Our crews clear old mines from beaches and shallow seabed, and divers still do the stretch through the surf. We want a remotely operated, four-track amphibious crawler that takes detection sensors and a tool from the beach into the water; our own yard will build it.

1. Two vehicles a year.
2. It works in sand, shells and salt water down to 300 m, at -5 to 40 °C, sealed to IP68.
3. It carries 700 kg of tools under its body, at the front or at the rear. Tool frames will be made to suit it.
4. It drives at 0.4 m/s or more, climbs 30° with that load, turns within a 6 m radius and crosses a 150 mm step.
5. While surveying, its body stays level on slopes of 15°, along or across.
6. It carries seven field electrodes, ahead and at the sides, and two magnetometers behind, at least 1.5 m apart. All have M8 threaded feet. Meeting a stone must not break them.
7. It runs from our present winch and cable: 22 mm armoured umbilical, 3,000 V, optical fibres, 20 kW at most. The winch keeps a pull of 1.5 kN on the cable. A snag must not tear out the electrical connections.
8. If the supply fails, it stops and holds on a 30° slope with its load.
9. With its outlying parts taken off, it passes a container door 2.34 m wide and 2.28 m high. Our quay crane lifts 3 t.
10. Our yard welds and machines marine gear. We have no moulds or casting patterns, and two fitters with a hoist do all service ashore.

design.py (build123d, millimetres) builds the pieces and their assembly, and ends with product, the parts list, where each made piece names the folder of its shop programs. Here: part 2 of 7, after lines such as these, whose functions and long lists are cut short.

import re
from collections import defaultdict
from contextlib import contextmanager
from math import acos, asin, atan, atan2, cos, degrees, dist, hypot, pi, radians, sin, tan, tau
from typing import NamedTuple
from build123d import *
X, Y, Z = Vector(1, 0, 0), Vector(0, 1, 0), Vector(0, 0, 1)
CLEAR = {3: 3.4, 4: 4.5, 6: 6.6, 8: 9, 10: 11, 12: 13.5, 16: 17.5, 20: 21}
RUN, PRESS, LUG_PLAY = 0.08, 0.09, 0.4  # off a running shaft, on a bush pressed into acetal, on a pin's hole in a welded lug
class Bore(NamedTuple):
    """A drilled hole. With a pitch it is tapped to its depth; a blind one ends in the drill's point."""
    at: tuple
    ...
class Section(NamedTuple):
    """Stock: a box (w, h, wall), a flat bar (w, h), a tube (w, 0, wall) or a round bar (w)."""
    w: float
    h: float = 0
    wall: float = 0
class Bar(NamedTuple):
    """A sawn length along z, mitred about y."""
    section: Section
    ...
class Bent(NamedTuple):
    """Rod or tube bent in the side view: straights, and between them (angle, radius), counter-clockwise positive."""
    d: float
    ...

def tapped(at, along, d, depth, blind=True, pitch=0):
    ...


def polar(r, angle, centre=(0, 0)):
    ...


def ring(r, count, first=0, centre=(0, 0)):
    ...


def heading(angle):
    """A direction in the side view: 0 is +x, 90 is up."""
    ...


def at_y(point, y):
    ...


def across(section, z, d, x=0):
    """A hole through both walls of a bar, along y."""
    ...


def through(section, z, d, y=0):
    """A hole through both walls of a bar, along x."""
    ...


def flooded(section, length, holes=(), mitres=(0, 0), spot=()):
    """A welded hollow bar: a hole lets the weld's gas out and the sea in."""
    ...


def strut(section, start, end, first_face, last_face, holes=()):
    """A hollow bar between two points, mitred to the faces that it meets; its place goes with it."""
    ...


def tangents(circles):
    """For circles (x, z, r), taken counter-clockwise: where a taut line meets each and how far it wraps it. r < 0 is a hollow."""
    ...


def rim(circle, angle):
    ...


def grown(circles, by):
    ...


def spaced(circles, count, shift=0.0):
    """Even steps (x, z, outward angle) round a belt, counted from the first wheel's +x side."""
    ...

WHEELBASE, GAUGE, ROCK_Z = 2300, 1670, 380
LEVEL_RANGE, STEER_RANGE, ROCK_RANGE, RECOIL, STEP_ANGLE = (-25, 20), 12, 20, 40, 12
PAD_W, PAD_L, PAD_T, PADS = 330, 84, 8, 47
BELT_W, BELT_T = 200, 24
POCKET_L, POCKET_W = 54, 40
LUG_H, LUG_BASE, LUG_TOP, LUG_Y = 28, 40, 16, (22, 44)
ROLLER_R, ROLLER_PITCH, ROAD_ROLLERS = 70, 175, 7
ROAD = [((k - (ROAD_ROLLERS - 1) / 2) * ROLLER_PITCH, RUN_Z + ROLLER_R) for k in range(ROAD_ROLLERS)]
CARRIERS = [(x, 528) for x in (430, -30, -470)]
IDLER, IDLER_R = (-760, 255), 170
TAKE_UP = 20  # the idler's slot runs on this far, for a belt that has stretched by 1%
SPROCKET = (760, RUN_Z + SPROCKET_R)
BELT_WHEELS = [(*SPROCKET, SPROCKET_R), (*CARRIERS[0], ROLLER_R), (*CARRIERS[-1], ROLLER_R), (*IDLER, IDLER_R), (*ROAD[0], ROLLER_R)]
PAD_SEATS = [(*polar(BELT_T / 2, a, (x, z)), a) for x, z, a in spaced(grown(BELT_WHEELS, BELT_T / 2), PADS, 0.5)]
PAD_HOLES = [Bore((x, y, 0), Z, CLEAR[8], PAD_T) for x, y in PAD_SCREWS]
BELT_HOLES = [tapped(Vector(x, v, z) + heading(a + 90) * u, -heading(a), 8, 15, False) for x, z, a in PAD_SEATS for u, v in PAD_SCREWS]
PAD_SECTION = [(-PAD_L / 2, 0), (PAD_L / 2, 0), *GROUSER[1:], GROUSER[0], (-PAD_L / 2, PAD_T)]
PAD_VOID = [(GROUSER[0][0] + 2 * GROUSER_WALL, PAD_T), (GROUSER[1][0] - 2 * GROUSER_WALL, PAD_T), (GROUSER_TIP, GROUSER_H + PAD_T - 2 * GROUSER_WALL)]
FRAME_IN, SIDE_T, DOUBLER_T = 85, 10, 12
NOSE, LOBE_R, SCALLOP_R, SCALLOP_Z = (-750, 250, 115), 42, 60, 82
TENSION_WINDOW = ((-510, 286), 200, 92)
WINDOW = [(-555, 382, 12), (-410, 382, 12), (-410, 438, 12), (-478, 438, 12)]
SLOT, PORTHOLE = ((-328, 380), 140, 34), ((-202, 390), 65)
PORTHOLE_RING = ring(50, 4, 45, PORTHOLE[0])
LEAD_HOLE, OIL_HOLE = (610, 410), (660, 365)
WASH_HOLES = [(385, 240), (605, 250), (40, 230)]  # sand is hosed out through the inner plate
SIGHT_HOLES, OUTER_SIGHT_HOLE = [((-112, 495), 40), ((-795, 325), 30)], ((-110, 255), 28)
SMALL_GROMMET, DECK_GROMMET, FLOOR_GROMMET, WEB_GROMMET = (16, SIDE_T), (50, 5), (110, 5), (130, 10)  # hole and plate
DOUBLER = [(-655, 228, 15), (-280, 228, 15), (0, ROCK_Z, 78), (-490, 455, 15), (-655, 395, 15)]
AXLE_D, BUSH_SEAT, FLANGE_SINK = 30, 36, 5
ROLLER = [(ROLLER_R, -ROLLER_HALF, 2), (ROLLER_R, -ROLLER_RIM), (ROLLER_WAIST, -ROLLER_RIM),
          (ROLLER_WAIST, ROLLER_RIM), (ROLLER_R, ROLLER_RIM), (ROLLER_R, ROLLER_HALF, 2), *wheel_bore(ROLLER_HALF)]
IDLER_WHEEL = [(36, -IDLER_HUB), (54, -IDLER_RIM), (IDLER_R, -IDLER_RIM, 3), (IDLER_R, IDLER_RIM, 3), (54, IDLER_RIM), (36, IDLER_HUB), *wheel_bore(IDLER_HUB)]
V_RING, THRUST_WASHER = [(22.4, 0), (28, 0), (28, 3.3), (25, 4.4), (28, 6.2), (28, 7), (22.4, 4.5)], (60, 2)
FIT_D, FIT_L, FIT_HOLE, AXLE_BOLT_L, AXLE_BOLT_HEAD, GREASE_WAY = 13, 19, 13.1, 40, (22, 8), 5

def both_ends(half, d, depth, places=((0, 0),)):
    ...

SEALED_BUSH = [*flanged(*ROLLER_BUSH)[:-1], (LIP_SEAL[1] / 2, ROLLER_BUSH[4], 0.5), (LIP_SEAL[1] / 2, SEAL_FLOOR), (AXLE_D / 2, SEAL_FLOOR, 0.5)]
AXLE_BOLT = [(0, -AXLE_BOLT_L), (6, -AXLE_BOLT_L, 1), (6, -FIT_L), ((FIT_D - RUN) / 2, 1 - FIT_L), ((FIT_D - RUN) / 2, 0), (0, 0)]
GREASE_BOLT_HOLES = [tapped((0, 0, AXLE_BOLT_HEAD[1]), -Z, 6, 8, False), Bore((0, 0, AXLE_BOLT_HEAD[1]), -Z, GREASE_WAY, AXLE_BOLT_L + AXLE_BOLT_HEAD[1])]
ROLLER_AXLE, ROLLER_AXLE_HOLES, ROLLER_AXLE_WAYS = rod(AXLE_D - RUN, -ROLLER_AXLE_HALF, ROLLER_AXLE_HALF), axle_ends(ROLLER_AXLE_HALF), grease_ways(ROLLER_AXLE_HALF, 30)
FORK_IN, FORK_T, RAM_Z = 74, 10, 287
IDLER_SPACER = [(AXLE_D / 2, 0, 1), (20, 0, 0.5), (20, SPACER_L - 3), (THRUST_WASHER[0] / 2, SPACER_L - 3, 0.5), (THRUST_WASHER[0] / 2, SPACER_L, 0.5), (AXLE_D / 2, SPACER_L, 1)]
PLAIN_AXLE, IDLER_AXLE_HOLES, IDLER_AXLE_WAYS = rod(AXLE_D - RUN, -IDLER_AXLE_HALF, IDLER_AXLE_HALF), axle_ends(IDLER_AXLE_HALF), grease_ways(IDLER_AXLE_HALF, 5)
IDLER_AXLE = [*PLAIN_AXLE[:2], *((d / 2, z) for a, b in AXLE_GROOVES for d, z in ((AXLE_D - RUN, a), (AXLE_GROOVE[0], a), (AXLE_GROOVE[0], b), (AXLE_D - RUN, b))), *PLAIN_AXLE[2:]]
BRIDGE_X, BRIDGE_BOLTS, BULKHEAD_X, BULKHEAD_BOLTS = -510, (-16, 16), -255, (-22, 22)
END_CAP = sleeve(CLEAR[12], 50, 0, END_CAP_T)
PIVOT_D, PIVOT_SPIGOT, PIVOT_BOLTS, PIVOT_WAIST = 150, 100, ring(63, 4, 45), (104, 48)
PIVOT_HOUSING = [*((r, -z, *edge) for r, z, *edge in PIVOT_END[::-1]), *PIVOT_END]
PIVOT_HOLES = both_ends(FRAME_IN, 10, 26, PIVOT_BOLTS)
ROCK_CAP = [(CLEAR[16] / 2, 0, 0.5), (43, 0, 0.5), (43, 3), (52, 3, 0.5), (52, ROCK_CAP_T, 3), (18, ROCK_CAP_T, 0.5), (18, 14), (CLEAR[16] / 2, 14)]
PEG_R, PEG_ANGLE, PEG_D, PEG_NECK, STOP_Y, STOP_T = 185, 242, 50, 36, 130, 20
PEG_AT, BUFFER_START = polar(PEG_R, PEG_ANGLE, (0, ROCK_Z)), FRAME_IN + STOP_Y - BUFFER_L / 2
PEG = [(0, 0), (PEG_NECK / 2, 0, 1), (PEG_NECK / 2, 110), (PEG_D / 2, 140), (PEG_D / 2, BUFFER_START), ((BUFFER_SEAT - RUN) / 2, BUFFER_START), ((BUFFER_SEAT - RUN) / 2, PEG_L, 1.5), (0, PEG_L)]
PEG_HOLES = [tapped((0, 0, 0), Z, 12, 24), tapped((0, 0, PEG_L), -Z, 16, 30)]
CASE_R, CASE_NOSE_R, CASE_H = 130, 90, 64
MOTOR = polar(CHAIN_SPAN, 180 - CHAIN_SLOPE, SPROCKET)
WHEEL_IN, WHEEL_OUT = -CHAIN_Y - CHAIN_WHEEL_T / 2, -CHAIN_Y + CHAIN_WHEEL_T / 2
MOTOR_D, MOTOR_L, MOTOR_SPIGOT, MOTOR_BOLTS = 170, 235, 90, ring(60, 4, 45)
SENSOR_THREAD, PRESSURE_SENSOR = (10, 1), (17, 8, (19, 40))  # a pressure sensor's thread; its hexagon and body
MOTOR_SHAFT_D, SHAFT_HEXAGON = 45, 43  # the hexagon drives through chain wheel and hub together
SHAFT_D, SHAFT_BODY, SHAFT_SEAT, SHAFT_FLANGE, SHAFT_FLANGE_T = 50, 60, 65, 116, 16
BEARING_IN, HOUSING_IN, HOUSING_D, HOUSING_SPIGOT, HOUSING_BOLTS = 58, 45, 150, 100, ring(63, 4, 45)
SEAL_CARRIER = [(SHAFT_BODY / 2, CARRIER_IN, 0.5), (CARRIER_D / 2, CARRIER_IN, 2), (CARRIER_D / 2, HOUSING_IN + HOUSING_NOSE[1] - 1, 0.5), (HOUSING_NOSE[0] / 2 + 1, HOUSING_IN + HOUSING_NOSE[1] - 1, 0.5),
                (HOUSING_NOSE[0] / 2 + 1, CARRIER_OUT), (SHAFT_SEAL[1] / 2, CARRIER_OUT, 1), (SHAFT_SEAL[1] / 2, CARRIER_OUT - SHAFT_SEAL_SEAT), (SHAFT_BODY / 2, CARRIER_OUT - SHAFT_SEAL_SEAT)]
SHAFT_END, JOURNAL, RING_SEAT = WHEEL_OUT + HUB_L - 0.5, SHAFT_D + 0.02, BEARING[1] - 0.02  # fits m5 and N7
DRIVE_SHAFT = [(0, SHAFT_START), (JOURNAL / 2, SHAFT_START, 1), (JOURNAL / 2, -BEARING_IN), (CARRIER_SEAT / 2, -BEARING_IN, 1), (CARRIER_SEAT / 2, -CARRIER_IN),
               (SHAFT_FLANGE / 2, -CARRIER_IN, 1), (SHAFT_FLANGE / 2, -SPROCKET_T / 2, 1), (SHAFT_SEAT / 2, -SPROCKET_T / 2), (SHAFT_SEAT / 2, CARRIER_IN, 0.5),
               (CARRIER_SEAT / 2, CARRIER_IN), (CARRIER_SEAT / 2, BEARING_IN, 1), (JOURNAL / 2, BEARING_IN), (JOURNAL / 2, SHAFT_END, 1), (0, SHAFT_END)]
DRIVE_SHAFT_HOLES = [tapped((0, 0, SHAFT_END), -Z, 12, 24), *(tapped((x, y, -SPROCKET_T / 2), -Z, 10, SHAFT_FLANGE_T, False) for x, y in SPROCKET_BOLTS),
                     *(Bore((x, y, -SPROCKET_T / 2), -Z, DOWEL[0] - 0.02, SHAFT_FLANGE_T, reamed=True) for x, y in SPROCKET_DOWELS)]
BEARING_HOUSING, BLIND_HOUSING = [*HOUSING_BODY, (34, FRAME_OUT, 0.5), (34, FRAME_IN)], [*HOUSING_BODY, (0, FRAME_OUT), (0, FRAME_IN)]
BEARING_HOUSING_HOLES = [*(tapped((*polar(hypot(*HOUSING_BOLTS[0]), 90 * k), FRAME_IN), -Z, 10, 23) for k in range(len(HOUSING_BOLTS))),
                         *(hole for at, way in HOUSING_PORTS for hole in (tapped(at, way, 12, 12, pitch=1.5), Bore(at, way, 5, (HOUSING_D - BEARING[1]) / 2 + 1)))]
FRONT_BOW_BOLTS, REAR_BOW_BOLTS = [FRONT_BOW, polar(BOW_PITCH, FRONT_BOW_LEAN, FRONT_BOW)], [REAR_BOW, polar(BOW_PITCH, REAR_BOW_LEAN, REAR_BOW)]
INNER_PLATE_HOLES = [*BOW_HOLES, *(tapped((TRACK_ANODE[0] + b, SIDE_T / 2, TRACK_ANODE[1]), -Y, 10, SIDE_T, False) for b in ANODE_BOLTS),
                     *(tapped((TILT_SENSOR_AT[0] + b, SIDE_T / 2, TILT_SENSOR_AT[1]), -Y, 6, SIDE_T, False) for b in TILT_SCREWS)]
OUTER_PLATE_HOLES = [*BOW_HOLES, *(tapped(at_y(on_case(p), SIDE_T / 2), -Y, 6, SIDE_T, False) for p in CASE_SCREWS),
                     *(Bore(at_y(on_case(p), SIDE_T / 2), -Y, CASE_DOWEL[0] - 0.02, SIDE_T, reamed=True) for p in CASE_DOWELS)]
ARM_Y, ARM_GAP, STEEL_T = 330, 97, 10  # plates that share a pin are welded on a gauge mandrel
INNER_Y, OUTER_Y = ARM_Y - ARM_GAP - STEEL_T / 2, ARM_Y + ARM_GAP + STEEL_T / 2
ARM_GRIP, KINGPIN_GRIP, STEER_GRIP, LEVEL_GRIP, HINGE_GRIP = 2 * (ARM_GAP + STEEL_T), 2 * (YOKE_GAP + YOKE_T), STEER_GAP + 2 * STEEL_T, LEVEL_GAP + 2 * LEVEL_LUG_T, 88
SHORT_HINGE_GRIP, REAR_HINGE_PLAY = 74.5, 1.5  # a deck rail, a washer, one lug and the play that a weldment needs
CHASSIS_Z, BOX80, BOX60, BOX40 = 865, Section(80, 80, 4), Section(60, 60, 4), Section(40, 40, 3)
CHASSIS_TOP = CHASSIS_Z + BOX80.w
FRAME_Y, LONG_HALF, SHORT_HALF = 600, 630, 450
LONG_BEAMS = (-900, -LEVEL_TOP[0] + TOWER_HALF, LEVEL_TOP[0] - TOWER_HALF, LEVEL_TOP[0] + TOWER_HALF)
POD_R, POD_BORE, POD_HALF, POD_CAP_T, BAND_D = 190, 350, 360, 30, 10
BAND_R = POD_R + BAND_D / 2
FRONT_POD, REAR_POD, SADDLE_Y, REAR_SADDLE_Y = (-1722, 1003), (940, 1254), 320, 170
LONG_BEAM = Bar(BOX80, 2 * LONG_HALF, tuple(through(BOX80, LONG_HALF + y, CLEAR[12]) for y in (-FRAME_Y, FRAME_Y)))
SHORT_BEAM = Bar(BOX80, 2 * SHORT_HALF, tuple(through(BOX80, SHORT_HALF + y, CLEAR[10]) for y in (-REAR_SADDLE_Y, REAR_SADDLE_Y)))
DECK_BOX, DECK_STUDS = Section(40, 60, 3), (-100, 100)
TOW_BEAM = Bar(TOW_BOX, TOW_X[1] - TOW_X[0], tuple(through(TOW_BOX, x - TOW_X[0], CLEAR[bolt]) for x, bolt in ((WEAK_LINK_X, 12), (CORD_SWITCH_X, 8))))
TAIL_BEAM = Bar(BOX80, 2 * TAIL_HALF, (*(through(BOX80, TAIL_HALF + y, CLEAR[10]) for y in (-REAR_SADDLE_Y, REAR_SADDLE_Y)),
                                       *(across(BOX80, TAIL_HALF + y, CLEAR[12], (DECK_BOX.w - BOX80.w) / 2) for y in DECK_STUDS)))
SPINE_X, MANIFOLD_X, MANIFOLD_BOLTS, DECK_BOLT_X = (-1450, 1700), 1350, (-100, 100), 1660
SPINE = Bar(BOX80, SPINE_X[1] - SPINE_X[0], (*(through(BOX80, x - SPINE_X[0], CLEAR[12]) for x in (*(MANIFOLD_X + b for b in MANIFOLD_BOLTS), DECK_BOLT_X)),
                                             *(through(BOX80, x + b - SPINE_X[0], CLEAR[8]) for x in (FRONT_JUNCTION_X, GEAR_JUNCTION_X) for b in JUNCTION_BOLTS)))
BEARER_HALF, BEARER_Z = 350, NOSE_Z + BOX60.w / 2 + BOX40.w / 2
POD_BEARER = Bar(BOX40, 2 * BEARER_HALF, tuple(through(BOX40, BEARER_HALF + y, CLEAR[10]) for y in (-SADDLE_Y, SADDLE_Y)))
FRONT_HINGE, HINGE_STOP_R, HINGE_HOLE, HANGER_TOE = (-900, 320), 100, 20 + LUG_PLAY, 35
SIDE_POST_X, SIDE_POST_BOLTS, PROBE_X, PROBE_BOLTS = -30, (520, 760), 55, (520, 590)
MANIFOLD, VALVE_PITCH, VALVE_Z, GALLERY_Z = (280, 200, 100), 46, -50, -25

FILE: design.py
VALVE_X = [(k - 2.5) * VALVE_PITCH for k in range(6)]
# Cavity SAE 10-4: thread 7/8-14 UNF under a seal seat, then three reamed lands (diameter, depth), each entered by a 30 deg cone
VALVE_THREAD, VALVE_SEAT, VALVE_BORE = (22.225, 14, 25.4 / 14), (24, 2.5), (20.5, 22.2)
VALVE_LANDS, LAND_DRILLS, LEAD_IN = [(19.05, 38.1), (17.463, 54), (15.875, 63.5)], (18.5, 17, 15.5), 30
CROSS_D, NOSE_D, CROSS_DEPTHS = 6.3, 12.5, (50, 34.1, 18.3)  # A, P and B
PORT_Y, GALLERY_Y = [MANIFOLD[1] / 2 - depth for depth in CROSS_DEPTHS[::2]], MANIFOLD[1] / 2 - CROSS_DEPTHS[1]
VALVE_TAPS = [tapped((x, s * MANIFOLD[1] / 2, VALVE_Z), -s * Y, *VALVE_THREAD[:2], False, VALVE_THREAD[2]) for s in (-1, 1) for x in VALVE_X]
GALLERY_TAPS = [tapped((e * MANIFOLD[0] / 2, s * GALLERY_Y, GALLERY_Z if s else VALVE_Z), -e * X, 20, 16, False, 1.5) for e in (-1, 1) for s in (-1, 0, 1)]
PORTS = [(x, s * y) for s in (-1, 1) for x in VALVE_X for y in PORT_Y]
PORT_TAPS = [tapped((x, y, -MANIFOLD[2]), Z, 12, 14, pitch=1.5) for x, y in PORTS]
PUMP_GAUGE_PORT = tapped((VALVE_X[-1], -GALLERY_Y, 0), -Z, SENSOR_THREAD[0], 10, pitch=SENSOR_THREAD[1])
FEED_PLUGS = [tapped((x, s * GALLERY_Y, 0), -Z, 8, 9, pitch=1) for s in (-1, 1) for x in VALVE_X if (x, s * GALLERY_Y, 0) != PUMP_GAUGE_PORT.at]
FEED_TAPS = [*FEED_PLUGS, PUMP_GAUGE_PORT]
MANIFOLD_TAPS = [*(tapped((x, 0, 0), -Z, 12, 23) for x in MANIFOLD_BOLTS), *GALLERY_TAPS, *PORT_TAPS, *FEED_TAPS]
GALLERIES = [Bore(h.at, h.along, h.d - h.pitch, MANIFOLD[0] / 2 + 1, blind=True) for h in GALLERY_TAPS]
CROSS_WAYS = [Bore(h.at, h.along, CROSS_D, abs(h.at[2] - VALVE_Z) - 6, blind=True) for h in (*PORT_TAPS, *FEED_TAPS)]
CAVITY_DRILLS = [VALVE_SEAT, VALVE_BORE, *((d, depth + 0.5) for d, (_, depth) in zip(LAND_DRILLS, VALVE_LANDS)), (NOSE_D, MANIFOLD[1] / 2 - 6)]
CAVITY_WAYS = [Bore(h.at, h.along, d, depth, blind=True) for d, depth in CAVITY_DRILLS for h in VALVE_TAPS]
CAVITY_STEPS = list(zip([VALVE_BORE, *VALVE_LANDS], VALVE_LANDS))
CAVITY = [(0, 0), (VALVE_BORE[0] / 2, 0), *(p for (wide, z), (d, _) in CAVITY_STEPS for p in ((wide / 2, z), (d / 2, z + (wide - d) / 2 / tan(radians(LEAD_IN))))),
          (VALVE_LANDS[-1][0] / 2, VALVE_LANDS[-1][1]), (0, VALVE_LANDS[-1][1])]

# ---------------------------------------------------------------- Sizes: pressure housings
POD_SCREWS, SPIGOT_L, GROOVES, GROOVE_W, GROOVE_D, CORD = ring((POD_R + POD_BORE / 2) / 2, 8, 22.5), 30, (-12, -23), 6.6, 342, 5
RING_BORE = 335  # the O-rings are stretched 2% onto their grooves
POD_RAW_BORE, POD_SEAT = 348, POD_HALF - 35
POD_MOUTH = [(POD_BORE / 2 + 1.6, POD_HALF), (POD_BORE / 2, POD_HALF - 5), (POD_BORE / 2, POD_SEAT), (POD_RAW_BORE / 2, POD_SEAT)]  # its cone eases the O-rings in
POD_TUBE = [(POD_R, -POD_HALF, 1), (POD_R, POD_HALF, 1), *POD_MOUTH, *((r, -z) for r, z in POD_MOUTH[::-1])]
POD_TUBE_HOLES = both_ends(POD_HALF, 6, 13, POD_SCREWS)
SPIGOT_R = POD_BORE / 2 - 0.1


def pod_cap(r):
    lands = [p for z in GROOVES[::-1] for p in ((SPIGOT_R, z), (GROOVE_D / 2, z), (GROOVE_D / 2, z + GROOVE_W), (SPIGOT_R, z + GROOVE_W))]
    return [(0, -SPIGOT_L), (SPIGOT_R, -SPIGOT_L, 1.5), *lands, (SPIGOT_R, 0), (r, 0), (r, POD_CAP_T, 2), (0, POD_CAP_T)]


CAP_HOLLOW = [(0, -8), (25, -8), (25, -10), (150, -10), (150, -SPIGOT_L, 1)]  # it leaves 38 of metal, at 80 MPa under 30 bar
BLIND_CAP, CONNECTOR_CAP = [*CAP_HOLLOW, *pod_cap(POD_R)[1:]], pod_cap(POD_R + 10)
JACKING_HOLES = [tapped((x, y, POD_CAP_T), -Z, 8, POD_CAP_T, False) for x, y in ring(hypot(*POD_SCREWS[0]), 4, 45)]  # four screws push a cap off its O-rings
BLIND_CAP_HOLES = [*(Bore((x, y, POD_CAP_T), -Z, CLEAR[6], POD_CAP_T) for x, y in POD_SCREWS), *JACKING_HOLES]
CONNECTORS = [(-40, 70), (-40, -70), (40, 120), (40, -120), (90, 55), (90, -55), (-25, 135), (-25, -135)]  # up, across; a larger one is in the middle
PLUG_D = {"High-voltage": 44, "Power": 36}
VENT, CAP_EARTH, TRAY_EARTH = (135, 0), (25, 55), (50, 45)
TRAY_T, TRAY_Z, TRAY_W, TRAY_L, TRAY_LIP, TRAY_BEND, TRAY_SCREWS = 5, -105, 251, 640, 50, 8, (-90, 0, 90)
TRAY_SCREW_Z = TRAY_Z + 35
# The tray's far end slides on a runner, which keeps its edges 7 off the sealing bore.
RUNNER_T, RUNNER_R, RUNNER_SCREWS = 20, POD_RAW_BORE / 2 - 0.4, (-50, 50)
RUNNER_X, RUNNER_HOLES = TRAY_L - RUNNER_T / 2 - 2, [tapped((y, 0, TRAY_Z - TRAY_T), -Z, 6, 18) for y in RUNNER_SCREWS]
CAP_PORTS = [tapped((0, 0, POD_CAP_T), -Z, 26, 24, False, 1.5), *(tapped((x, y, POD_CAP_T), -Z, 20, 24, False, 1.5) for x, y in (*CONNECTORS, VENT))]
CAP_EYE = tapped((POD_R + 10, 0, POD_CAP_T / 2), -X, 10, 18)  # for an eye bolt, while cap and tray are drawn
CONNECTOR_CAP_HOLES = [*BLIND_CAP_HOLES, *CAP_PORTS, CAP_EYE, *(tapped((TRAY_SCREW_Z, y, -SPIGOT_L), Z, 8, 18) for y in TRAY_SCREWS), tapped((*CAP_EARTH, -SPIGOT_L), Z, 6, 13)]
CONNECTOR_WAYS = [Bore(h.at, h.along, h.d - h.pitch, POD_CAP_T + SPIGOT_L) for h in CAP_PORTS]
BOARD, BOARD_SCREWS, STANDOFF_L = (124, 116, 1.6), [(x, y) for x in (-57, 57) for y in (-53, 53)], 14
SUPPLY_PLUG, BUS_PLUG, COIL_PLUG, SENSOR_PLUG, PLUG_H = (-52, 30), (-52, -25), (12, 47), (12, -47), 10
BOARDS = [(x, y) for x in (150, 290) for y in (-62, 62)]
# Units on the trays: place, then length, width and height; four screws from below hold each
CONTROLLER, FIBRE_SWITCH, ATTITUDE_UNIT = ((450, -55), (150, 110, 60)), ((450, 65), (150, 90, 45)), ((575, -80), (70, 70, 50))
ACQUISITION_UNIT = ((575, 40), (80, 150, 70))
TRANSFORMER, CONVERTER = ((430, 0), (300, 200, 210)), ((160, 0), (160, 180, 90))
CONTROL_UNITS, POWER_UNITS = (CONTROLLER, FIBRE_SWITCH, ATTITUDE_UNIT, ACQUISITION_UNIT), (TRANSFORMER, CONVERTER)
CONTROL_TRAY_HOLES = [Bore((x + u, y + v, TRAY_Z), -Z, 4.2, TRAY_T) for x, y in BOARDS for u, v in BOARD_SCREWS]
TIE_SCREWS = [p for p in POD_SCREWS if p[0] > 0.8 * POD_R]
SADDLE_T, SADDLE_HALF, SADDLE_FOOT = 25, 220, 40
REAR_SADDLE_DROP = REAR_POD[1] - CHASSIS_TOP
FRONT_SADDLE_SEAT = FRONT_POD[1] - BEARER_Z - BOX40.w / 2
SADDLE_TOP = -110
FRONT_SADDLE_HOLES, REAR_SADDLE_HOLES = ([Bore((x, 0, -seat + SADDLE_FOOT), -Z, CLEAR[10], SADDLE_FOOT) for x in (-BAND_R, BAND_R)] for seat in (FRONT_SADDLE_SEAT, REAR_SADDLE_DROP))
BAND_LEGS, BAND_THREAD = (FRONT_SADDLE_SEAT + BOX40.w + 18, REAR_SADDLE_DROP + BOX80.w + 18), 35
FRONT_BAND, REAR_BAND = (Bent(BAND_D, 0, (BAND_R, -leg), 90, (leg, (180, BAND_R), leg), (BAND_THREAD, BAND_THREAD)) for leg in BAND_LEGS)

# ---------------------------------------------------------------- Sizes: upper frame, bail and umbilical guide
BOX50, BOX30, BOX25 = Section(50, 50, 3), Section(30, 30, 2), Section(25, 25, 2)
RAIL_Z, TOP_X, SILL_X, REAR_POST_X, MID_POST_X = 1520, (-1145, 700), (-985, 700), 675, 228
SILL_Z = CHASSIS_TOP + BOX50.w / 2
POST_FOOT, POST_HEAD, RAIL_TOP = SILL_Z + BOX50.w / 2, RAIL_Z - BOX50.w / 2, RAIL_Z + BOX50.w / 2
KNEE, KNEE_FOOT_X, RAKE, FRONT_RAKE_X, REAR_RAKE_X = (-592, 1215), -430, 150, -955, 430
BAIL_FOOT, BAIL_LEAN, BAIL_L, BAIL_BOX = (KNEE[0], 1245), 38, 1420, Section(60, 40, 5)
BAIL_BOLT_S = (RAIL_Z - BAIL_FOOT[1]) / sin(radians(BAIL_LEAN))
BAIL_BOLTS = [BAIL_FOOT, polar(BAIL_BOLT_S, BAIL_LEAN, BAIL_FOOT)]
BAIL_Y = FRAME_Y + BOX50.h / 2 + BAIL_BOX.h / 2
BAIL_LEG = Bar(BAIL_BOX, BAIL_L + 70, (*(across(BAIL_BOX, 35 + s, CLEAR[12]) for s in (0, BAIL_BOLT_S)), across(BAIL_BOX, 35 + BAIL_L, 20)))
BAIL_TOP = polar(BAIL_L, BAIL_LEAN, BAIL_FOOT)
BAIL_BAR = flooded(Section(40, 40, 5), 2 * BAIL_Y - BAIL_BOX.h)
TOP_RAIL = Bar(BOX50, TOP_X[1] - TOP_X[0], (across(BOX50, BAIL_BOLTS[1][0] - TOP_X[0], CLEAR[12]),))
SILL = Bar(BOX50, SILL_X[1] - SILL_X[0], tuple(through(BOX50, x - SILL_X[0], CLEAR[12]) for x in LONG_BEAMS))
POST = flooded(BOX50, POST_HEAD - POST_FOOT)
KNEE_WAY = (Vector(at_y(KNEE, 0)) - Vector(KNEE_FOOT_X, 0, POST_FOOT)).normalized()
KNEE_POST = strut(BOX50, (KNEE[0], 0, POST_HEAD), at_y(KNEE, 0), Z, Z + KNEE_WAY, [across(BOX50, POST_HEAD - BAIL_FOOT[1], CLEAR[12])])
KNEE_BRACE = strut(BOX50, (KNEE_FOOT_X, 0, POST_FOOT), at_y(KNEE, 0), Z, Z + KNEE_WAY)
RAKED_POST = strut(BOX50, (0, 0, POST_FOOT), (RAKE, 0, POST_HEAD), Z, Z)
BOX_AT, TERMINAL_BOX, BOX_WALL, BOX_FLOOR, BOX_CORNER = (-215, -450), (320, 220, 100), 28, 24, 20
BOX_BOLTS = [(x, y) for x in (-130, 130) for y in (-70, 70)]
# The lid's frame is screwed metal to metal onto the box. The acrylic pane lies in its rebate, on an O-ring, and has no holes and no screw's load.
LID_T, FRAME_T, PANE_INSET, PANE_PLAY, SCREW_INSET = 15, 22, 14, 0.5, 7  # the rebate is milled to the pane's measured thickness
LID_RING, LID_GROOVE_INSET, LID_GROOVE_DEPTH = 270, 17, 3.8
LID_SCREWS = [*((70 * k, s * (TERMINAL_BOX[1] / 2 - SCREW_INSET)) for k in range(-2, 3) for s in (-1, 1)), *((s * (TERMINAL_BOX[0] / 2 - SCREW_INSET), 70 * k) for k in range(-1, 2) for s in (-1, 1))]
TERMINAL_SCREWS, GLANDS, GLAND_Z = (-85, 85), (-90, 0, 90), 62
BOX_EARTH, END_PORTS = (110, -55), (-55, 0, 55)  # in the end wall: earth screw, fibre penetrator, oil fitting
# The box hangs lid down. It is filled at its lowest point and bled through its floor, which is then its ceiling.
BOX_VALVES = [tapped((-TERMINAL_BOX[0] / 2, 50, TERMINAL_BOX[2] - 14), X, 12, BOX_WALL, False, 1.5), tapped((0, 60, 0), Z, 12, BOX_FLOOR, False, 1.5)]
TERMINAL_BOX_HOLES = [*(tapped((x, y, 0), Z, 8, 13) for x, y in BOX_BOLTS), *(tapped((x, y, TERMINAL_BOX[2]), -Z, 6, 16) for x, y in LID_SCREWS),
                      *(tapped((x, 0, BOX_FLOOR), -Z, 6, 12) for x in TERMINAL_SCREWS), *(tapped((x, -TERMINAL_BOX[1] / 2, GLAND_Z), Y, 20, BOX_WALL, False, 1.5) for x in GLANDS),
                      tapped((*BOX_EARTH, BOX_FLOOR), -Z, 6, 12), tapped((TERMINAL_BOX[0] / 2, END_PORTS[0], GLAND_Z), -X, 6, 12),
                      *(tapped((TERMINAL_BOX[0] / 2, y, GLAND_Z), -X, d, BOX_WALL, False, 1.5) for y, d in zip(END_PORTS[1:], (20, 12))), *BOX_VALVES]
LID_HOLES = [Bore((x, y, 0), Z, CLEAR[6], FRAME_T) for x, y in LID_SCREWS]
CROSS_X, CROSS_HALF = (-1120, BOX_AT[0] - 130, BOX_AT[0] + 130, REAR_POST_X), FRAME_Y - BOX50.h / 2
CROSS_RAIL = flooded(BOX50, 2 * CROSS_HALF, [through(BOX50, CROSS_HALF + BOX_AT[1] + y, CLEAR[8]) for y in (-70, 70)])
MAST = Bar(BOX50, 385, (through(BOX50, 12, 8),))  # it is open above, and drains at its foot
GUIDE_D, GUIDE_WALL, GUIDE_CENTRE, GUIDE_R, GUIDE_ARC, GUIDE_ENDS = 60, 5, (640, 1400), 840, (151, 93), (200, 30)
GUIDE_BEND = polar(GUIDE_R, GUIDE_ARC[0], GUIDE_CENTRE)
GUIDE_START = polar(GUIDE_ENDS[0], GUIDE_ARC[0] + 90, GUIDE_BEND)
GUIDE = Bent(GUIDE_D, GUIDE_WALL, GUIDE_START, GUIDE_ARC[0] - 90, (GUIDE_ENDS[0], (GUIDE_ARC[1] - GUIDE_ARC[0], GUIDE_R), GUIDE_ENDS[1]))
UMBILICAL_D, STIFFENER_L = 22, 170
GUIDE_SPIGOT = (GUIDE_D + 1) / 2 - GUIDE_WALL
GUIDE_BUSH = [(UMBILICAL_D / 2 + 1, -25), (GUIDE_SPIGOT, -25, 2), (GUIDE_SPIGOT, 0), (GUIDE_D / 2, 0), (GUIDE_D / 2, 6, 2), (UMBILICAL_D / 2 + 1, 6, 4)]
# The guide is a rigid tube between its clamps; past the outer one it is polyurethane, and bends with the cable.
STIFFENER = [(UMBILICAL_D / 2 + 1, -50), (GUIDE_SPIGOT, -50, 2), (GUIDE_SPIGOT, 0), (GUIDE_D / 2, 0), (GUIDE_D / 2 - 6, STIFFENER_L, 2), (UMBILICAL_D / 2 + 1, STIFFENER_L, 7)]
CLAMP, CLAMP_PITCH, CLAMP_SLIT, CLAMP_SINK = (121, 30, 46), 94, 1, 13  # DIN 3015-1, group 7, for 60.3: two M6 screws
CLAMP_AXIS = CLAMP[2] + CLAMP_SLIT / 2
GUIDE_PLATE_T, BRACKET_T = 15, 10
GUIDE_Y = GUIDE_PLATE_T / 2 + CLAMP_AXIS
# The umbilical's armour is potted in a socket on the guide's line, between two plates on the front tie. Guide and bail carry only the slack cable's weight:
# the winch's 1.5 kN go to the tow beam. In a snag the weak link parts at 4 kN, and the pull cord stops drives and winch while 1.1 m of service loop run out.
SOCKET_AT, SOCKET_W, SOCKET_L = polar(215, GUIDE_ARC[0] + 90, GUIDE_START), 60, 120
SOCKET_HOLES = [tapped((0, s * SOCKET_W / 2, 0), -s * Y, 16, 16, False) for s in (-1, 1)]
GUIDE_PLATE = [(-370, RAIL_TOP, 0), (40, RAIL_TOP, 0), (15, 1590, 25), (-130, 1690, 65), (-220, 1700, 65), (-345, 1620, 25)]
TAG_EYE = ((-265, 1650), 50)  # for a tag line, not for lifting
GUIDE_CLAMP = (polar(150, GUIDE_ARC[0] + 90, GUIDE_BEND), GUIDE_ARC[0] - 90)
BAIL_ANGLE = degrees(atan2(BAIL_TOP[1] - GUIDE_CENTRE[1], BAIL_TOP[0] - GUIDE_CENTRE[0]))
FOOT_H = GUIDE_R - dist(BAIL_TOP, GUIDE_CENTRE) - BAIL_BAR.section.w / 2
FOOT_BAR = Section(CLAMP[1], 40)
CLAMP_FOOT = Bar(FOOT_BAR, FOOT_H + CLAMP[0] / 2, tuple(tapped((0, FOOT_BAR.h / 2, FOOT_H + s * CLAMP_PITCH / 2), -Y, 6, 14) for s in (-1, 1)))
# Lamps and cameras: centre in the bracket's plane, and the way they look
LAMP_D, LAMP_L = 60, 170
FRONT_BRACKET_X, LAMP_BRACKET_X, BRACKET_R = -1105, -1070, 18
FRONT_LAMP, FRONT_CAMERA, SONAR, FAR_LAMP = ((-105, 225), 205), ((-205, 165), 205), ((-190, -10), 190), ((0, 195), 205)
MAST_LAMP, MAST_CAMERA = ((25, 50), 0), ((145, -195), -25)
RAIL_LAMP_X = 375


def clamp_screws(clamp):
    return [polar(s * CLAMP_PITCH / 2, clamp[1] + 90, clamp[0]) for s in (-1, 1)]


def clamp_holes(t, *clamps):
    return [tapped(at_y(p, t / 2), -Y, 6, t, False) for clamp in clamps for p in clamp_screws(clamp)]


GUIDE_PLATE_HOLES, FRONT_BRACKET_HOLES = clamp_holes(GUIDE_PLATE_T, GUIDE_CLAMP), clamp_holes(BRACKET_T, FRONT_LAMP, FRONT_CAMERA, SONAR)
LAMP_BRACKET_HOLES, MAST_LAMP_PLATE_HOLES, MAST_CAMERA_PLATE_HOLES = (clamp_holes(BRACKET_T, clamp) for clamp in (FAR_LAMP, MAST_LAMP, MAST_CAMERA))
RAIL_LAMP_PAD = Bar(Section(120, 40), 15, tuple(tapped((x, 0, 15), -Z, 6, 15, False) for x in (-CLAMP_PITCH / 2, CLAMP_PITCH / 2)))

# ---------------------------------------------------------------- Sizes: rear deck and sensor cluster
DECK_Y, DECK_T, DECK_END = 300, DECK_GROMMET[1], 2350
DECK_START, DECK_Z = REAR_POD[0] + BAND_R + BOX80.w / 2, CHASSIS_Z + DECK_BOX.w / 2
DECK_TOP, DECK_HALF, DECK_PLATE_X = CHASSIS_Z + DECK_BOX.w + DECK_T, DECK_Y - DECK_BOX.h / 2, (1185, 2235, 2345)
REAR_HINGE = (1400, DECK_Z)  # far ahead of the magnetometers: in reverse too, one that has folded by 30 deg lifts the outrigger
DECK_RAIL = Bar(DECK_BOX, DECK_END - DECK_START, tuple(across(DECK_BOX, REAR_HINGE[0] - DECK_START + r, 20.5) for r in (0, HINGE_STOP_R)))
DECK_CROSS_X = (DECK_START + DECK_BOX.h / 2, DECK_BOLT_X, 2200)
DECK_CROSS = flooded(DECK_BOX, 2 * DECK_HALF, (through(DECK_BOX, DECK_HALF, CLEAR[12]), *(across(DECK_BOX, DECK_HALF + y, CLEAR[12]) for y in DECK_STUDS)))
COMPENSATORS, DECK_WAYS = [(1265, -200), (1425, -200)], [(1540, -200), (2290, 40), (1540, 200)]
DRIVE_COMPENSATOR, DRIVE_COMPENSATORS = (88, 110), [(x, y) for x in (1255, 1365) for y in (75, 190)]
STAND_X, STAND_Y, STAND, STAND_T, STAND_FLANGE, STAND_BEND = 2035, 40, (480, 300, 175), 4, 40, 6
STAND_BOLTS = [(x, y) for x in (-200, 90) for y in (-STAND[1] / 2 - 24, STAND[1] / 2 + 24)]
HOOD_T, HOOD_HALF, HOOD_H, HOOD_W, HOOD_BOLTS = 10, 195, 220, 240, [(x, y) for x in (-218, 218) for y in (-70, 70)]  # the hood is flat plates
HOOD_CROWN, ROOF_HALF = (252, 450), 160  # the faces arch over the roof: height and radius
EYES, EYE_Z, EYE_D, EYE_LEAD = (-127, 0, 127), 120, 105, 32
HOOD_HOLES, HOOD_HOLE_D = [(s * x, z) for x, z in ((175, 45), (64, 62), (178, 192)) for s in (-1, 1)], 14
BEACON_X, PINGER_AT = 140, (2310, -200)
CAMERA_Y, CAMERA_D, CAMERA_X, CAMERA_L, CAMERA_Z, CAMERA_RINGS = -255, 124, 1935, 230, 100, (2060, 2130)
BEZEL_L, BEZEL_D = 75, 140
RING_T, RING_R = 25, 78
CAMERA_RING_HOLES = [tapped((0, 0, -CAMERA_Z), Z, 8, 22), tapped((0, 0, RING_R), -Z, 8, RING_R - CAMERA_D / 2 + 1, False)]
ALTIMETER_AT, ALTIMETER_LEAN, ALTIMETER_L, ALTIMETER_FOLD = (2270, 150), 20, 320, 55
ALTIMETER_ARM = Bar(Section(25), ALTIMETER_L, (tapped((0, 0, ALTIMETER_L), -Z, 10, 20), tapped((0, 0, 0), heading(90 - ALTIMETER_LEAN), 8, 16)), (-ALTIMETER_LEAN, 0))

# ---------------------------------------------------------------- Sizes: outriggers (x from the hinge, along the outrigger)
# Electrodes, magnetometers and altimeter hang on polyurethane tendon joints: they fold away from what they meet at some 100 N, and spring back.
TENDON_D, TENDON_L, TENDON_END_D, TENDON_ENDS, TENDON_STUD, FOLD = 20, 60, 24, (20, 6), 14, 90
TENDON_JOINT_L, TENDON_HOLE = TENDON_L + sum(TENDON_ENDS), [tapped((0, 0, 0), Z, 8, 17, False)]
FRONT_LIFT, REAR_LIFT, LUG_T, LUG_R = 27, 45, 10, 26  # enough for a slope of 20 deg
LUG_Y0 = (HINGE_GRIP - LUG_T) / 2
ROOT_X, ROOT_BOX, ARM_BAR = 1445, Section(80, 40, 3), Section(60, 40, 3)
FRONT_ROOT_HALF, BOOM_Y, ARRAY_X, ARRAY_HALF, ARRAY_RIBS = 340, 250, (2345, 2825), 550, 5
FRONT_ROOT = Bar(ROOT_BOX, 2 * FRONT_ROOT_HALF)
# Two arms reach it from the hinge; their knees let them rise past the front housing's bearers.
ARM_KNEE, ARM_START, FRONT_ARM_Y = Vector(1130, 0, -100), 45, LUG_Y0 + (LUG_T + ARM_BAR.h) / 2
ARM_WAY, ARM_ROOT = ARM_KNEE.normalized(), Vector(ROOT_X - ROOT_BOX.h / 2, 0, 0)
KNEE_FACE = ARM_WAY + (ARM_ROOT - ARM_KNEE).normalized()
FRONT_ARM, FRONT_RISER = strut(ARM_BAR, ARM_WAY * ARM_START, ARM_KNEE, ARM_WAY, KNEE_FACE), strut(ARM_BAR, ARM_KNEE, ARM_ROOT, KNEE_FACE, X)
BOOM = flooded(Section(30, 30, 3), ARRAY_X[0] - BOX30.w / 2 - ROOT_X - ROOT_BOX.h / 2)
ARRAY_BAR = Bar(BOX30, 2 * ARRAY_HALF)
RIB_L = ARRAY_X[1] - ARRAY_X[0] - BOX30.w
ARRAY_RIB = flooded(BOX30, RIB_L, (through(BOX30, RIB_L / 2, CLEAR[8]),))
STAY_PEAK = (2060, 0, 85)
STAY_ENDS = ((ROOT_X + ROOT_BOX.h / 2, 0, 0), (ARRAY_X[0] - BOX30.w / 2, 0, 0))
LONG_STAY, SHORT_STAY = (strut(BOX25, end, STAY_PEAK, X, X) for end in STAY_ENDS)
WHISKER_ROOT, WHISKER_TIP = (ROOT_X + ROOT_BOX.h / 2, 305, 0), (1920, 1000, -135)
WHISKER_WAY = (Vector(WHISKER_TIP) - Vector(WHISKER_ROOT)).normalized()
WHISKER_UP = (Z - WHISKER_WAY * WHISKER_WAY.Z).normalized()
# Each whisker stands on an aerial's spring base. Wound shut with 670 N, it holds 10 N m against the whisker's own 3, and folds away from a step at some 30 N.
BASE_WIRE, BASE_D, BASE_TURNS, BASE_END, BASE_SPIGOT, BASE_STUDS, JAM_NUT_T = 7, 37, 16, 7, (23.15, 10.5), (16, 26), 6
WHISKER_FOLD, WHISKER_FOLD_WAY = 45, heading(155)
BASE_L = 2 * BASE_END + BASE_TURNS * BASE_WIRE
WHISKER_SEAT_L, WHISKER_BOSS_L = 45, 25
WHISKER_SEAT = Bar(Section(30), WHISKER_SEAT_L, (tapped((0, 0, WHISKER_SEAT_L), -Z, 12, 20),), (-degrees(acos(WHISKER_WAY.X)), 0))
WHISKER_BOSS = Bar(Section(25, 25), WHISKER_BOSS_L, (tapped((0, 0, 0), Z, 12, WHISKER_BOSS_L, False),))
WHISKER_START = BASE_L + JAM_NUT_T + WHISKER_BOSS_L
WHISKER_L = round(dist(WHISKER_ROOT, WHISKER_TIP)) - WHISKER_SEAT_L - WHISKER_START
WHISKER = flooded(BOX25, WHISKER_L, [through(BOX25, WHISKER_L - 20, CLEAR[8])])
PROBE_MAST_Y, PROBE_MAST_LEAN, PROBE_MAST_L, NECK_AT = 250, 105, 680, 645
PROBE_MAST_FOOT, PROBE_MAST_WAY = Vector(ROOT_X, PROBE_MAST_Y, ROOT_BOX.w / 2), heading(PROBE_MAST_LEAN)
PROBE_MAST = strut(BOX40, PROBE_MAST_FOOT, PROBE_MAST_FOOT + PROBE_MAST_WAY * PROBE_MAST_L, Z, PROBE_MAST_WAY, [through(BOX40, NECK_AT, CLEAR[20])])
GOOSENECK = Bent(20, 0, (-50, 0), 0, (125, (-40, 45), 205, (-50, 45), 95, (58, 45), 165), (98, 24))
REAR_ROOT_X, REAR_LEAN, REAR_ROOT_HALF, REAR_BAR_X, REAR_BAR_HALF, LEG_Y = 995, -82, 395, 630, 1160, (330, 1120)
MAGNETOMETER_Y, LASHING_EYE = 900, ((660, -58), 22, 18)  # the eye: from the hinge, its radius and its hole
REAR_LUG_Y, REAR_ARM_START = DECK_Y + DECK_BOX.h / 2 + SHORT_HINGE_GRIP - DECK_BOX.h - REAR_HINGE_PLAY / 2 - LUG_T / 2, HINGE_STOP_R + 35
REAR_ARM_Y, REAR_ROOT_FACE = REAR_LUG_Y + (LUG_T + BOX40.h) / 2, heading(REAR_LEAN + 90)
REAR_ARM = strut(BOX40, (REAR_ARM_START, 0, 0), (REAR_ROOT_X - BOX40.w / 2 / REAR_ROOT_FACE.X, 0, 0), X, REAR_ROOT_FACE)
REAR_ROOT = Bar(BOX40, 2 * REAR_ROOT_HALF)
REAR_BAR = Bar(BOX40, 2 * REAR_BAR_HALF, tuple(through(BOX40, z, CLEAR[8]) for z in (REAR_BAR_HALF - MAGNETOMETER_Y, REAR_BAR_HALF + MAGNETOMETER_Y)))
# Going downhill, the lifted outrigger carries the taut umbilical on its right leg, so the legs have a thick wall
REAR_LEG = strut(Section(35, 0, 5), (BOX40.w / 2, LEG_Y[0], 0), (REAR_BAR_X - BOX40.w / 2, LEG_Y[1], 0), X, X)
SIDE_POST_Z, SIDE_OUT = (330, 800), OUTER_Y + STEEL_T / 2 + BOX30.h
SIDE_POST = Bar(BOX30, SIDE_POST_Z[1] - SIDE_POST_Z[0], tuple(across(BOX30, z - SIDE_POST_Z[0], CLEAR[10]) for z in SIDE_POST_BOLTS))
# The rigid arm ends outboard of the belts, and above a side slope of 20 deg or a step of 215; all below it folds.
SIDE_FOOT_Y, SIDE_FOOT_Z = (1010, 1120), 300
SIDE_STRUT = strut(BOX25, (0, SIDE_OUT, 690), (0, SIDE_FOOT_Y[0] + 35, SIDE_FOOT_Z + BOX30.w / 2), Y, Z)
STRUT_UNDERSIDE, BRACE_Z = SIDE_STRUT.spot[1].cross(X), 370
BRACE_END = SIDE_OUT + (BOX25.w / 2 + (SIDE_STRUT.spot[0][2] - BRACE_Z) * STRUT_UNDERSIDE.Z) / STRUT_UNDERSIDE.Y
SIDE_BRACE = strut(BOX25, (0, SIDE_OUT, BRACE_Z), (0, BRACE_END, BRACE_Z), Y, STRUT_UNDERSIDE)
SIDE_FOOT = Bar(BOX30, SIDE_FOOT_Y[1] - SIDE_FOOT_Y[0], (through(BOX30, SIDE_FOOT_Y[1] - SIDE_FOOT_Y[0] - 18, CLEAR[8]),))
SOUND_PROBE_HOLE = [tapped((0, 0, 0), Z, 20, 20, False)]  # the probe is tightened until this socket's floor bears on the gooseneck's end
LONG_ELECTRODE, SIDE_ELECTRODE, SHORT_ELECTRODE = (85, 55, 75), (85, 32, 50), (10, 32, 35)  # stem, diameter and length
BOLTED_BARS = {"Steel": {"Spine": SPINE, "Long beam": LONG_BEAM, "Short beam": SHORT_BEAM, "Tail beam": TAIL_BEAM, "Tow beam": TOW_BEAM, "Housing bearer": POD_BEARER},
               "Aluminium": {"Top rail": TOP_RAIL, "Sill": SILL, "Knee post": KNEE_POST, "Cross rail": CROSS_RAIL, "Bail leg": BAIL_LEG, "Deck cross member": DECK_CROSS, "Probe mast": PROBE_MAST,
                             "Array rib": ARRAY_RIB, "Whisker": WHISKER, "Rear bar": REAR_BAR, "Side post": SIDE_POST, "Side foot": SIDE_FOOT}}


def sleeve_name(metal, hole):
    return f"{metal} sleeve {hole.sleeve_for}x{hole.depth}"


def sleeves_of(metal):
    return sorted({sleeve_name(metal, hole) for bar in BOLTED_BARS[metal].values() for hole in bar.holes if hole.sleeve_for})


# ---------------------------------------------------------------- Shared features
def outline(circles):
    """The face inside a taut line round circles (x, z, r)."""
    wraps, edges = tangents(circles), []
    for (circle, first, sweep), (after, angle, _) in zip(wraps, [*wraps[1:], wraps[0]]):
        if abs(circle[2] * sweep) > 1e-4:
            edges.append(Edge.make_three_point_arc(*(rim(circle, first + sweep * k / 2) for k in range(3))))
        edges.append(Edge.make_line(rim(circle, first + sweep), rim(after, angle)))
    return Face(Wire(edges))


def corners(profile):
    """A turned outline (r, z), with the chamfer that a third number gives a corner."""
    points = []
    for k, (r, z, *edge) in enumerate(profile):
        for other in (profile[k - 1], profile[(k + 1) % len(profile)]) if edge else ():
            share = edge[0] / dist((r, z), other[:2])
            points.append((r + (other[0] - r) * share, z + (other[1] - z) * share))
        points += [] if edge else [(r, z)]
    return points


def half_section(profile):
    return Face(Wire.make_polygon([(r, 0, z) for r, z in corners(profile)]))


def hole_depth(hole):
    """How far the drill's full diameter goes: a blind thread needs three pitches more."""
    return hole.depth + 3 * hole.pitch * hole.blind


def drill(holes, mode=Mode.SUBTRACT):
    tools = []
    for h in holes:
        core, deep = (h.d - h.pitch) / 2, hole_depth(h)
        side = [(h.d / 2, 0), (h.d / 2, h.depth)] + [(core, h.depth), (core, deep)] * bool(h.pitch and h.blind)
        tool = Solid.revolve(half_section([(0, 0), *side, (0, deep + core * tan(radians(31)) * h.blind)]), 360, Axis.Z)
        tools.append(tool.moved(Plane(Vector(h.at), z_dir=h.along).location))
    if tools:
        add(tools, mode=mode)


def cut_rounds(places, d):
    with Locations(*places):
        Circle(d / 2, mode=Mode.SUBTRACT)


def arc_slot(r, first, last, width):
    SlotArc(Edge.make_three_point_arc(*(polar(r, a) for a in (first, (first + last) / 2, last))), width, mode=Mode.SUBTRACT)


def turned(profile, holes=()):
    with BuildPart() as part:
        revolve(half_section(profile), Axis.Z)
        drill(holes)
    return part.part


def corner_radius(section):
    return 2 * section.wall if section.h else 0


def sawn(bar):
    (w, h, wall), r, spare = bar.section, corner_radius(bar.section), 2 * bar.section.w * any(bar.mitres)
    with BuildPart() as part:
        with BuildSketch(Plane.XY.offset(-spare)):
            if not h:
                Circle(w / 2)
                if wall:
                    Circle(w / 2 - wall, mode=Mode.SUBTRACT)
            elif wall:
                RectangleRounded(w, h, r)
                RectangleRounded(w - 2 * wall, h - 2 * wall, r - wall, mode=Mode.SUBTRACT)
            else:
                Rectangle(w, h)
        extrude(amount=bar.length + 2 * spare)
        for z, mitre, keep in zip((0, bar.length), bar.mitres, (Keep.TOP, Keep.BOTTOM)) if spare else ():
            split(bisect_by=Plane((0, 0, z), z_dir=heading(90 + mitre)), keep=keep)
        drill(bar.holes)
    return part.part


def centre_line(rod):
    edges, at, angle = [], rod.start, rod.angle
    for move in rod.moves:
        if isinstance(move, tuple):
            turn, r = move
            side = angle + (90 if turn > 0 else -90)
            arc = [polar(r, side + 180 + turn * k / 2, polar(r, side, at)) for k in range(3)]
            edges.append(Edge.make_three_point_arc(*(at_y(p, 0) for p in arc)))
            at, angle = arc[2], angle + turn
        else:
            edges.append(Edge.make_line(at_y(at, 0), at_y(at := polar(move, angle, at), 0)))
    return Wire(edges)


def bent(rod):
    with BuildPart() as part:
        with BuildSketch(Plane(at_y(rod.start, 0), z_dir=heading(rod.angle))):
            Circle(rod.d / 2)
            if rod.wall:
                Circle(rod.d / 2 - rod.wall, mode=Mode.SUBTRACT)
        sweep(path=centre_line(rod))
    return part.part


def lug(circles, t, eyes=(), d=0, holes=()):
    """A plain plate in the XZ plane, with round eyes."""
    with BuildPart() as part:
        with BuildSketch(Plane.XZ):
            add(outline(circles))
            if eyes:
                cut_rounds(eyes, d)
        extrude(amount=t / 2, both=True)
        drill(holes)
    return part.part


def rectangle(x0, x1, z0, z1, r=0):
    return [(x0 + r, z0 + r, r), (x1 - r, z0 + r, r), (x1 - r, z1 - r, r), (x0 + r, z1 - r, r)]

# ---------------------------------------------------------------- Pieces: track unit
def make_belt():
    with BuildPart() as part:
        with BuildSketch(Plane.XZ):
            Polygon(*(polar(u * PAD_L / 2, a + 90, (x, z)) for x, z, a in PAD_SEATS for u in (-1, 1)), align=None)
            add(outline(BELT_WHEELS), mode=Mode.SUBTRACT)
        extrude(amount=BELT_W / 2, both=True)
        with BuildSketch(Plane.XZ.offset(-LUG_Y[1]), Plane.XZ.offset(LUG_Y[0])):
            with Locations(*(Location(polar(-BELT_T / 2, a, (x, z)), a + 90) for x, z, a in PAD_SEATS)):
                Polygon((-LUG_BASE / 2, 0), (LUG_BASE / 2, 0), (LUG_TOP / 2, LUG_H + BELT_T / 2), (-LUG_TOP / 2, LUG_H + BELT_T / 2), align=None)
        extrude(amount=LUG_Y[1] - LUG_Y[0])
        with BuildSketch(Plane.XZ):
            with Locations(*(Location((x, z), a) for x, z, a in spaced(grown(BELT_WHEELS, BELT_T / 2), PADS))):
                Rectangle(2 * BELT_T, POCKET_L)
        extrude(amount=POCKET_W / 2, both=True, mode=Mode.SUBTRACT)
        drill(BELT_HOLES)
    return part.part


def make_grouser_pad():
    with BuildPart() as part:
        with BuildSketch(Plane.XZ):
            Polygon(*PAD_SECTION, align=None)
            Polygon(*PAD_VOID, align=None, mode=Mode.SUBTRACT)
        extrude(amount=PAD_W / 2, both=True)
        drill(PAD_HOLES)
    return part.part


def frame_openings():
    """What side plates and doublers share."""
    with Locations(TENSION_WINDOW[0]):
        RectangleRounded(*TENSION_WINDOW[1:], 10, mode=Mode.SUBTRACT)
    add(outline(WINDOW), mode=Mode.SUBTRACT)
    with Locations(SLOT[0]):
        SlotOverall(*SLOT[1:], rotation=90, mode=Mode.SUBTRACT)
    cut_rounds([PORTHOLE[0]], PORTHOLE[1])
    cut_rounds(PORTHOLE_RING, CLEAR[8])
    cut_rounds([(0, ROCK_Z)], PIVOT_SPIGOT + 0.3)
    cut_rounds([(x, ROCK_Z + z) for x, z in PIVOT_BOLTS], CLEAR[10])
    cut_rounds([(BULKHEAD_X, RAM_Z + z) for z in BULKHEAD_BOLTS], CLEAR[12])


def side_plate(outer):
    lobes = [c for x, z in ROAD for c in ((x - ROLLER_PITCH / 2, SCALLOP_Z, -SCALLOP_R), (x, z, LOBE_R))]
    with BuildPart() as part:
        with BuildSketch(Plane.XZ):
            add(outline([NOSE, *lobes, (*SPROCKET, CASE_R), (*CARRIERS[0], LOBE_R), (*CARRIERS[-1], LOBE_R)]))
            frame_openings()
            with Locations((IDLER[0] + (RECOIL - TAKE_UP) / 2, IDLER[1])):
                SlotCenterToCenter(RECOIL + TAKE_UP, AXLE_D + 0.2, mode=Mode.SUBTRACT)
            for at, d in SIGHT_HOLES:
                cut_rounds([at], d)
            cut_rounds([LEAD_HOLE], SMALL_GROMMET[0])
            cut_rounds([*ROAD, *CARRIERS], FIT_HOLE)
            cut_rounds([SPROCKET], HOUSING_SPIGOT + 0.3)
            cut_rounds([(SPROCKET[0] + x, SPROCKET[1] + z) for x, z in HOUSING_BOLTS], CLEAR[10])
            cut_rounds([MOTOR], MOTOR_SPIGOT + 0.3 if outer else MOTOR_D + 4)
            if outer:
                cut_rounds([(MOTOR[0] + x, MOTOR[1] + z) for x, z in MOTOR_BOLTS], CLEAR[12])
                cut_rounds([OUTER_SIGHT_HOLE[0]], OUTER_SIGHT_HOLE[1])
            else:
                cut_rounds([OIL_HOLE], SMALL_GROMMET[0])
                cut_rounds(WASH_HOLES, 80)
            cut_rounds([PEG_AT], CLEAR[12] if outer else PEG_D + 0.3)
        extrude(amount=SIDE_T / 2, both=True)
        drill(OUTER_PLATE_HOLES if outer else INNER_PLATE_HOLES)
    return part.part


def make_outer_plate():
    return side_plate(True)


def make_inner_plate():
    return side_plate(False)


def make_doubler():
    with BuildPart() as part:
        with BuildSketch(Plane.XZ):
            add(outline(DOUBLER))
            frame_openings()
            cut_rounds(FRONT_BOW_BOLTS, CLEAR[10])
        extrude(amount=DOUBLER_T / 2, both=True)
    return part.part


def make_fork_plate():
    with BuildPart() as part:
        with BuildSketch(Plane.XZ):
            add(outline([(*IDLER, 40), (BRIDGE_X - 100, RAM_Z - 70, -50), (BRIDGE_X + 75, RAM_Z, 20), (BRIDGE_X - 150, RAM_Z, 20)]))
            cut_rounds([IDLER], AXLE_D + 0.2)
            cut_rounds([(BRIDGE_X + x, RAM_Z) for x in BRIDGE_BOLTS], CLEAR[10])
        extrude(amount=FORK_T / 2, both=True)
    return part.part


def make_roller():
    return turned(ROLLER)


def make_roller_bush():
    """Knurled, to stay fast in the acetal when it is warm."""
    return turned(SEALED_BUSH)


def make_thrust_washer():
    d, t = THRUST_WASHER
    with BuildPart() as part:
        with BuildSketch(Plane.XZ):
            Circle(d / 2)
            Circle(FIT_HOLE / 2, mode=Mode.SUBTRACT)
        extrude(amount=t / 2, both=True)
    return part.part


def greased_axle(profile, holes, ways):
    with BuildPart() as part:
        revolve(half_section(profile), Axis.Z)
        for hole in (*holes, *ways):
            drill([hole])
    return part.part


def make_roller_axle():
    return greased_axle(ROLLER_AXLE, ROLLER_AXLE_HOLES, ROLLER_AXLE_WAYS)


def make_axle_bolt(holes=()):
    with BuildPart() as part:
        with BuildSketch():
            Polygon(*hexagon(AXLE_BOLT_HEAD[0]), align=None)
        extrude(amount=AXLE_BOLT_HEAD[1])
        revolve(half_section(AXLE_BOLT), Axis.Z)
        drill(holes)
    return part.part


def make_grease_bolt():
    return make_axle_bolt(GREASE_BOLT_HOLES)


def make_idler():
    return turned(IDLER_WHEEL)


def make_idler_axle():
    return greased_axle(IDLER_AXLE, IDLER_AXLE_HOLES, IDLER_AXLE_WAYS)


def make_idler_spacer():
    return turned(IDLER_SPACER)


def make_end_cap():
    return turned(END_CAP)


def make_pivot_housing():
    return turned(PIVOT_HOUSING, PIVOT_HOLES)


def make_rock_cap():
    return turned(ROCK_CAP)


def make_stop_peg():
    return turned(PEG, PEG_HOLES)


def hexagon(flats):
    return ring(flats / 2 / cos(pi / 6), 6)


def make_drive_shaft():
    with BuildPart() as part:
        revolve(half_section(DRIVE_SHAFT), Axis.Z)
        with BuildSketch(Plane.XY.offset(WHEEL_IN)):
            Circle(SHAFT_D)
            Polygon(*hexagon(SHAFT_HEXAGON - RUN), align=None, mode=Mode.SUBTRACT)
        extrude(amount=SHAFT_END - WHEEL_IN, mode=Mode.SUBTRACT)
        drill(DRIVE_SHAFT_HOLES)
    return part.part


def make_bearing_housing():
    return turned(BEARING_HOUSING, BEARING_HOUSING_HOLES)


def make_blind_bearing_housing():
    return turned(BLIND_HOUSING, BEARING_HOUSING_HOLES)


def make_seal_carrier():
    return turned(SEAL_CARRIER)
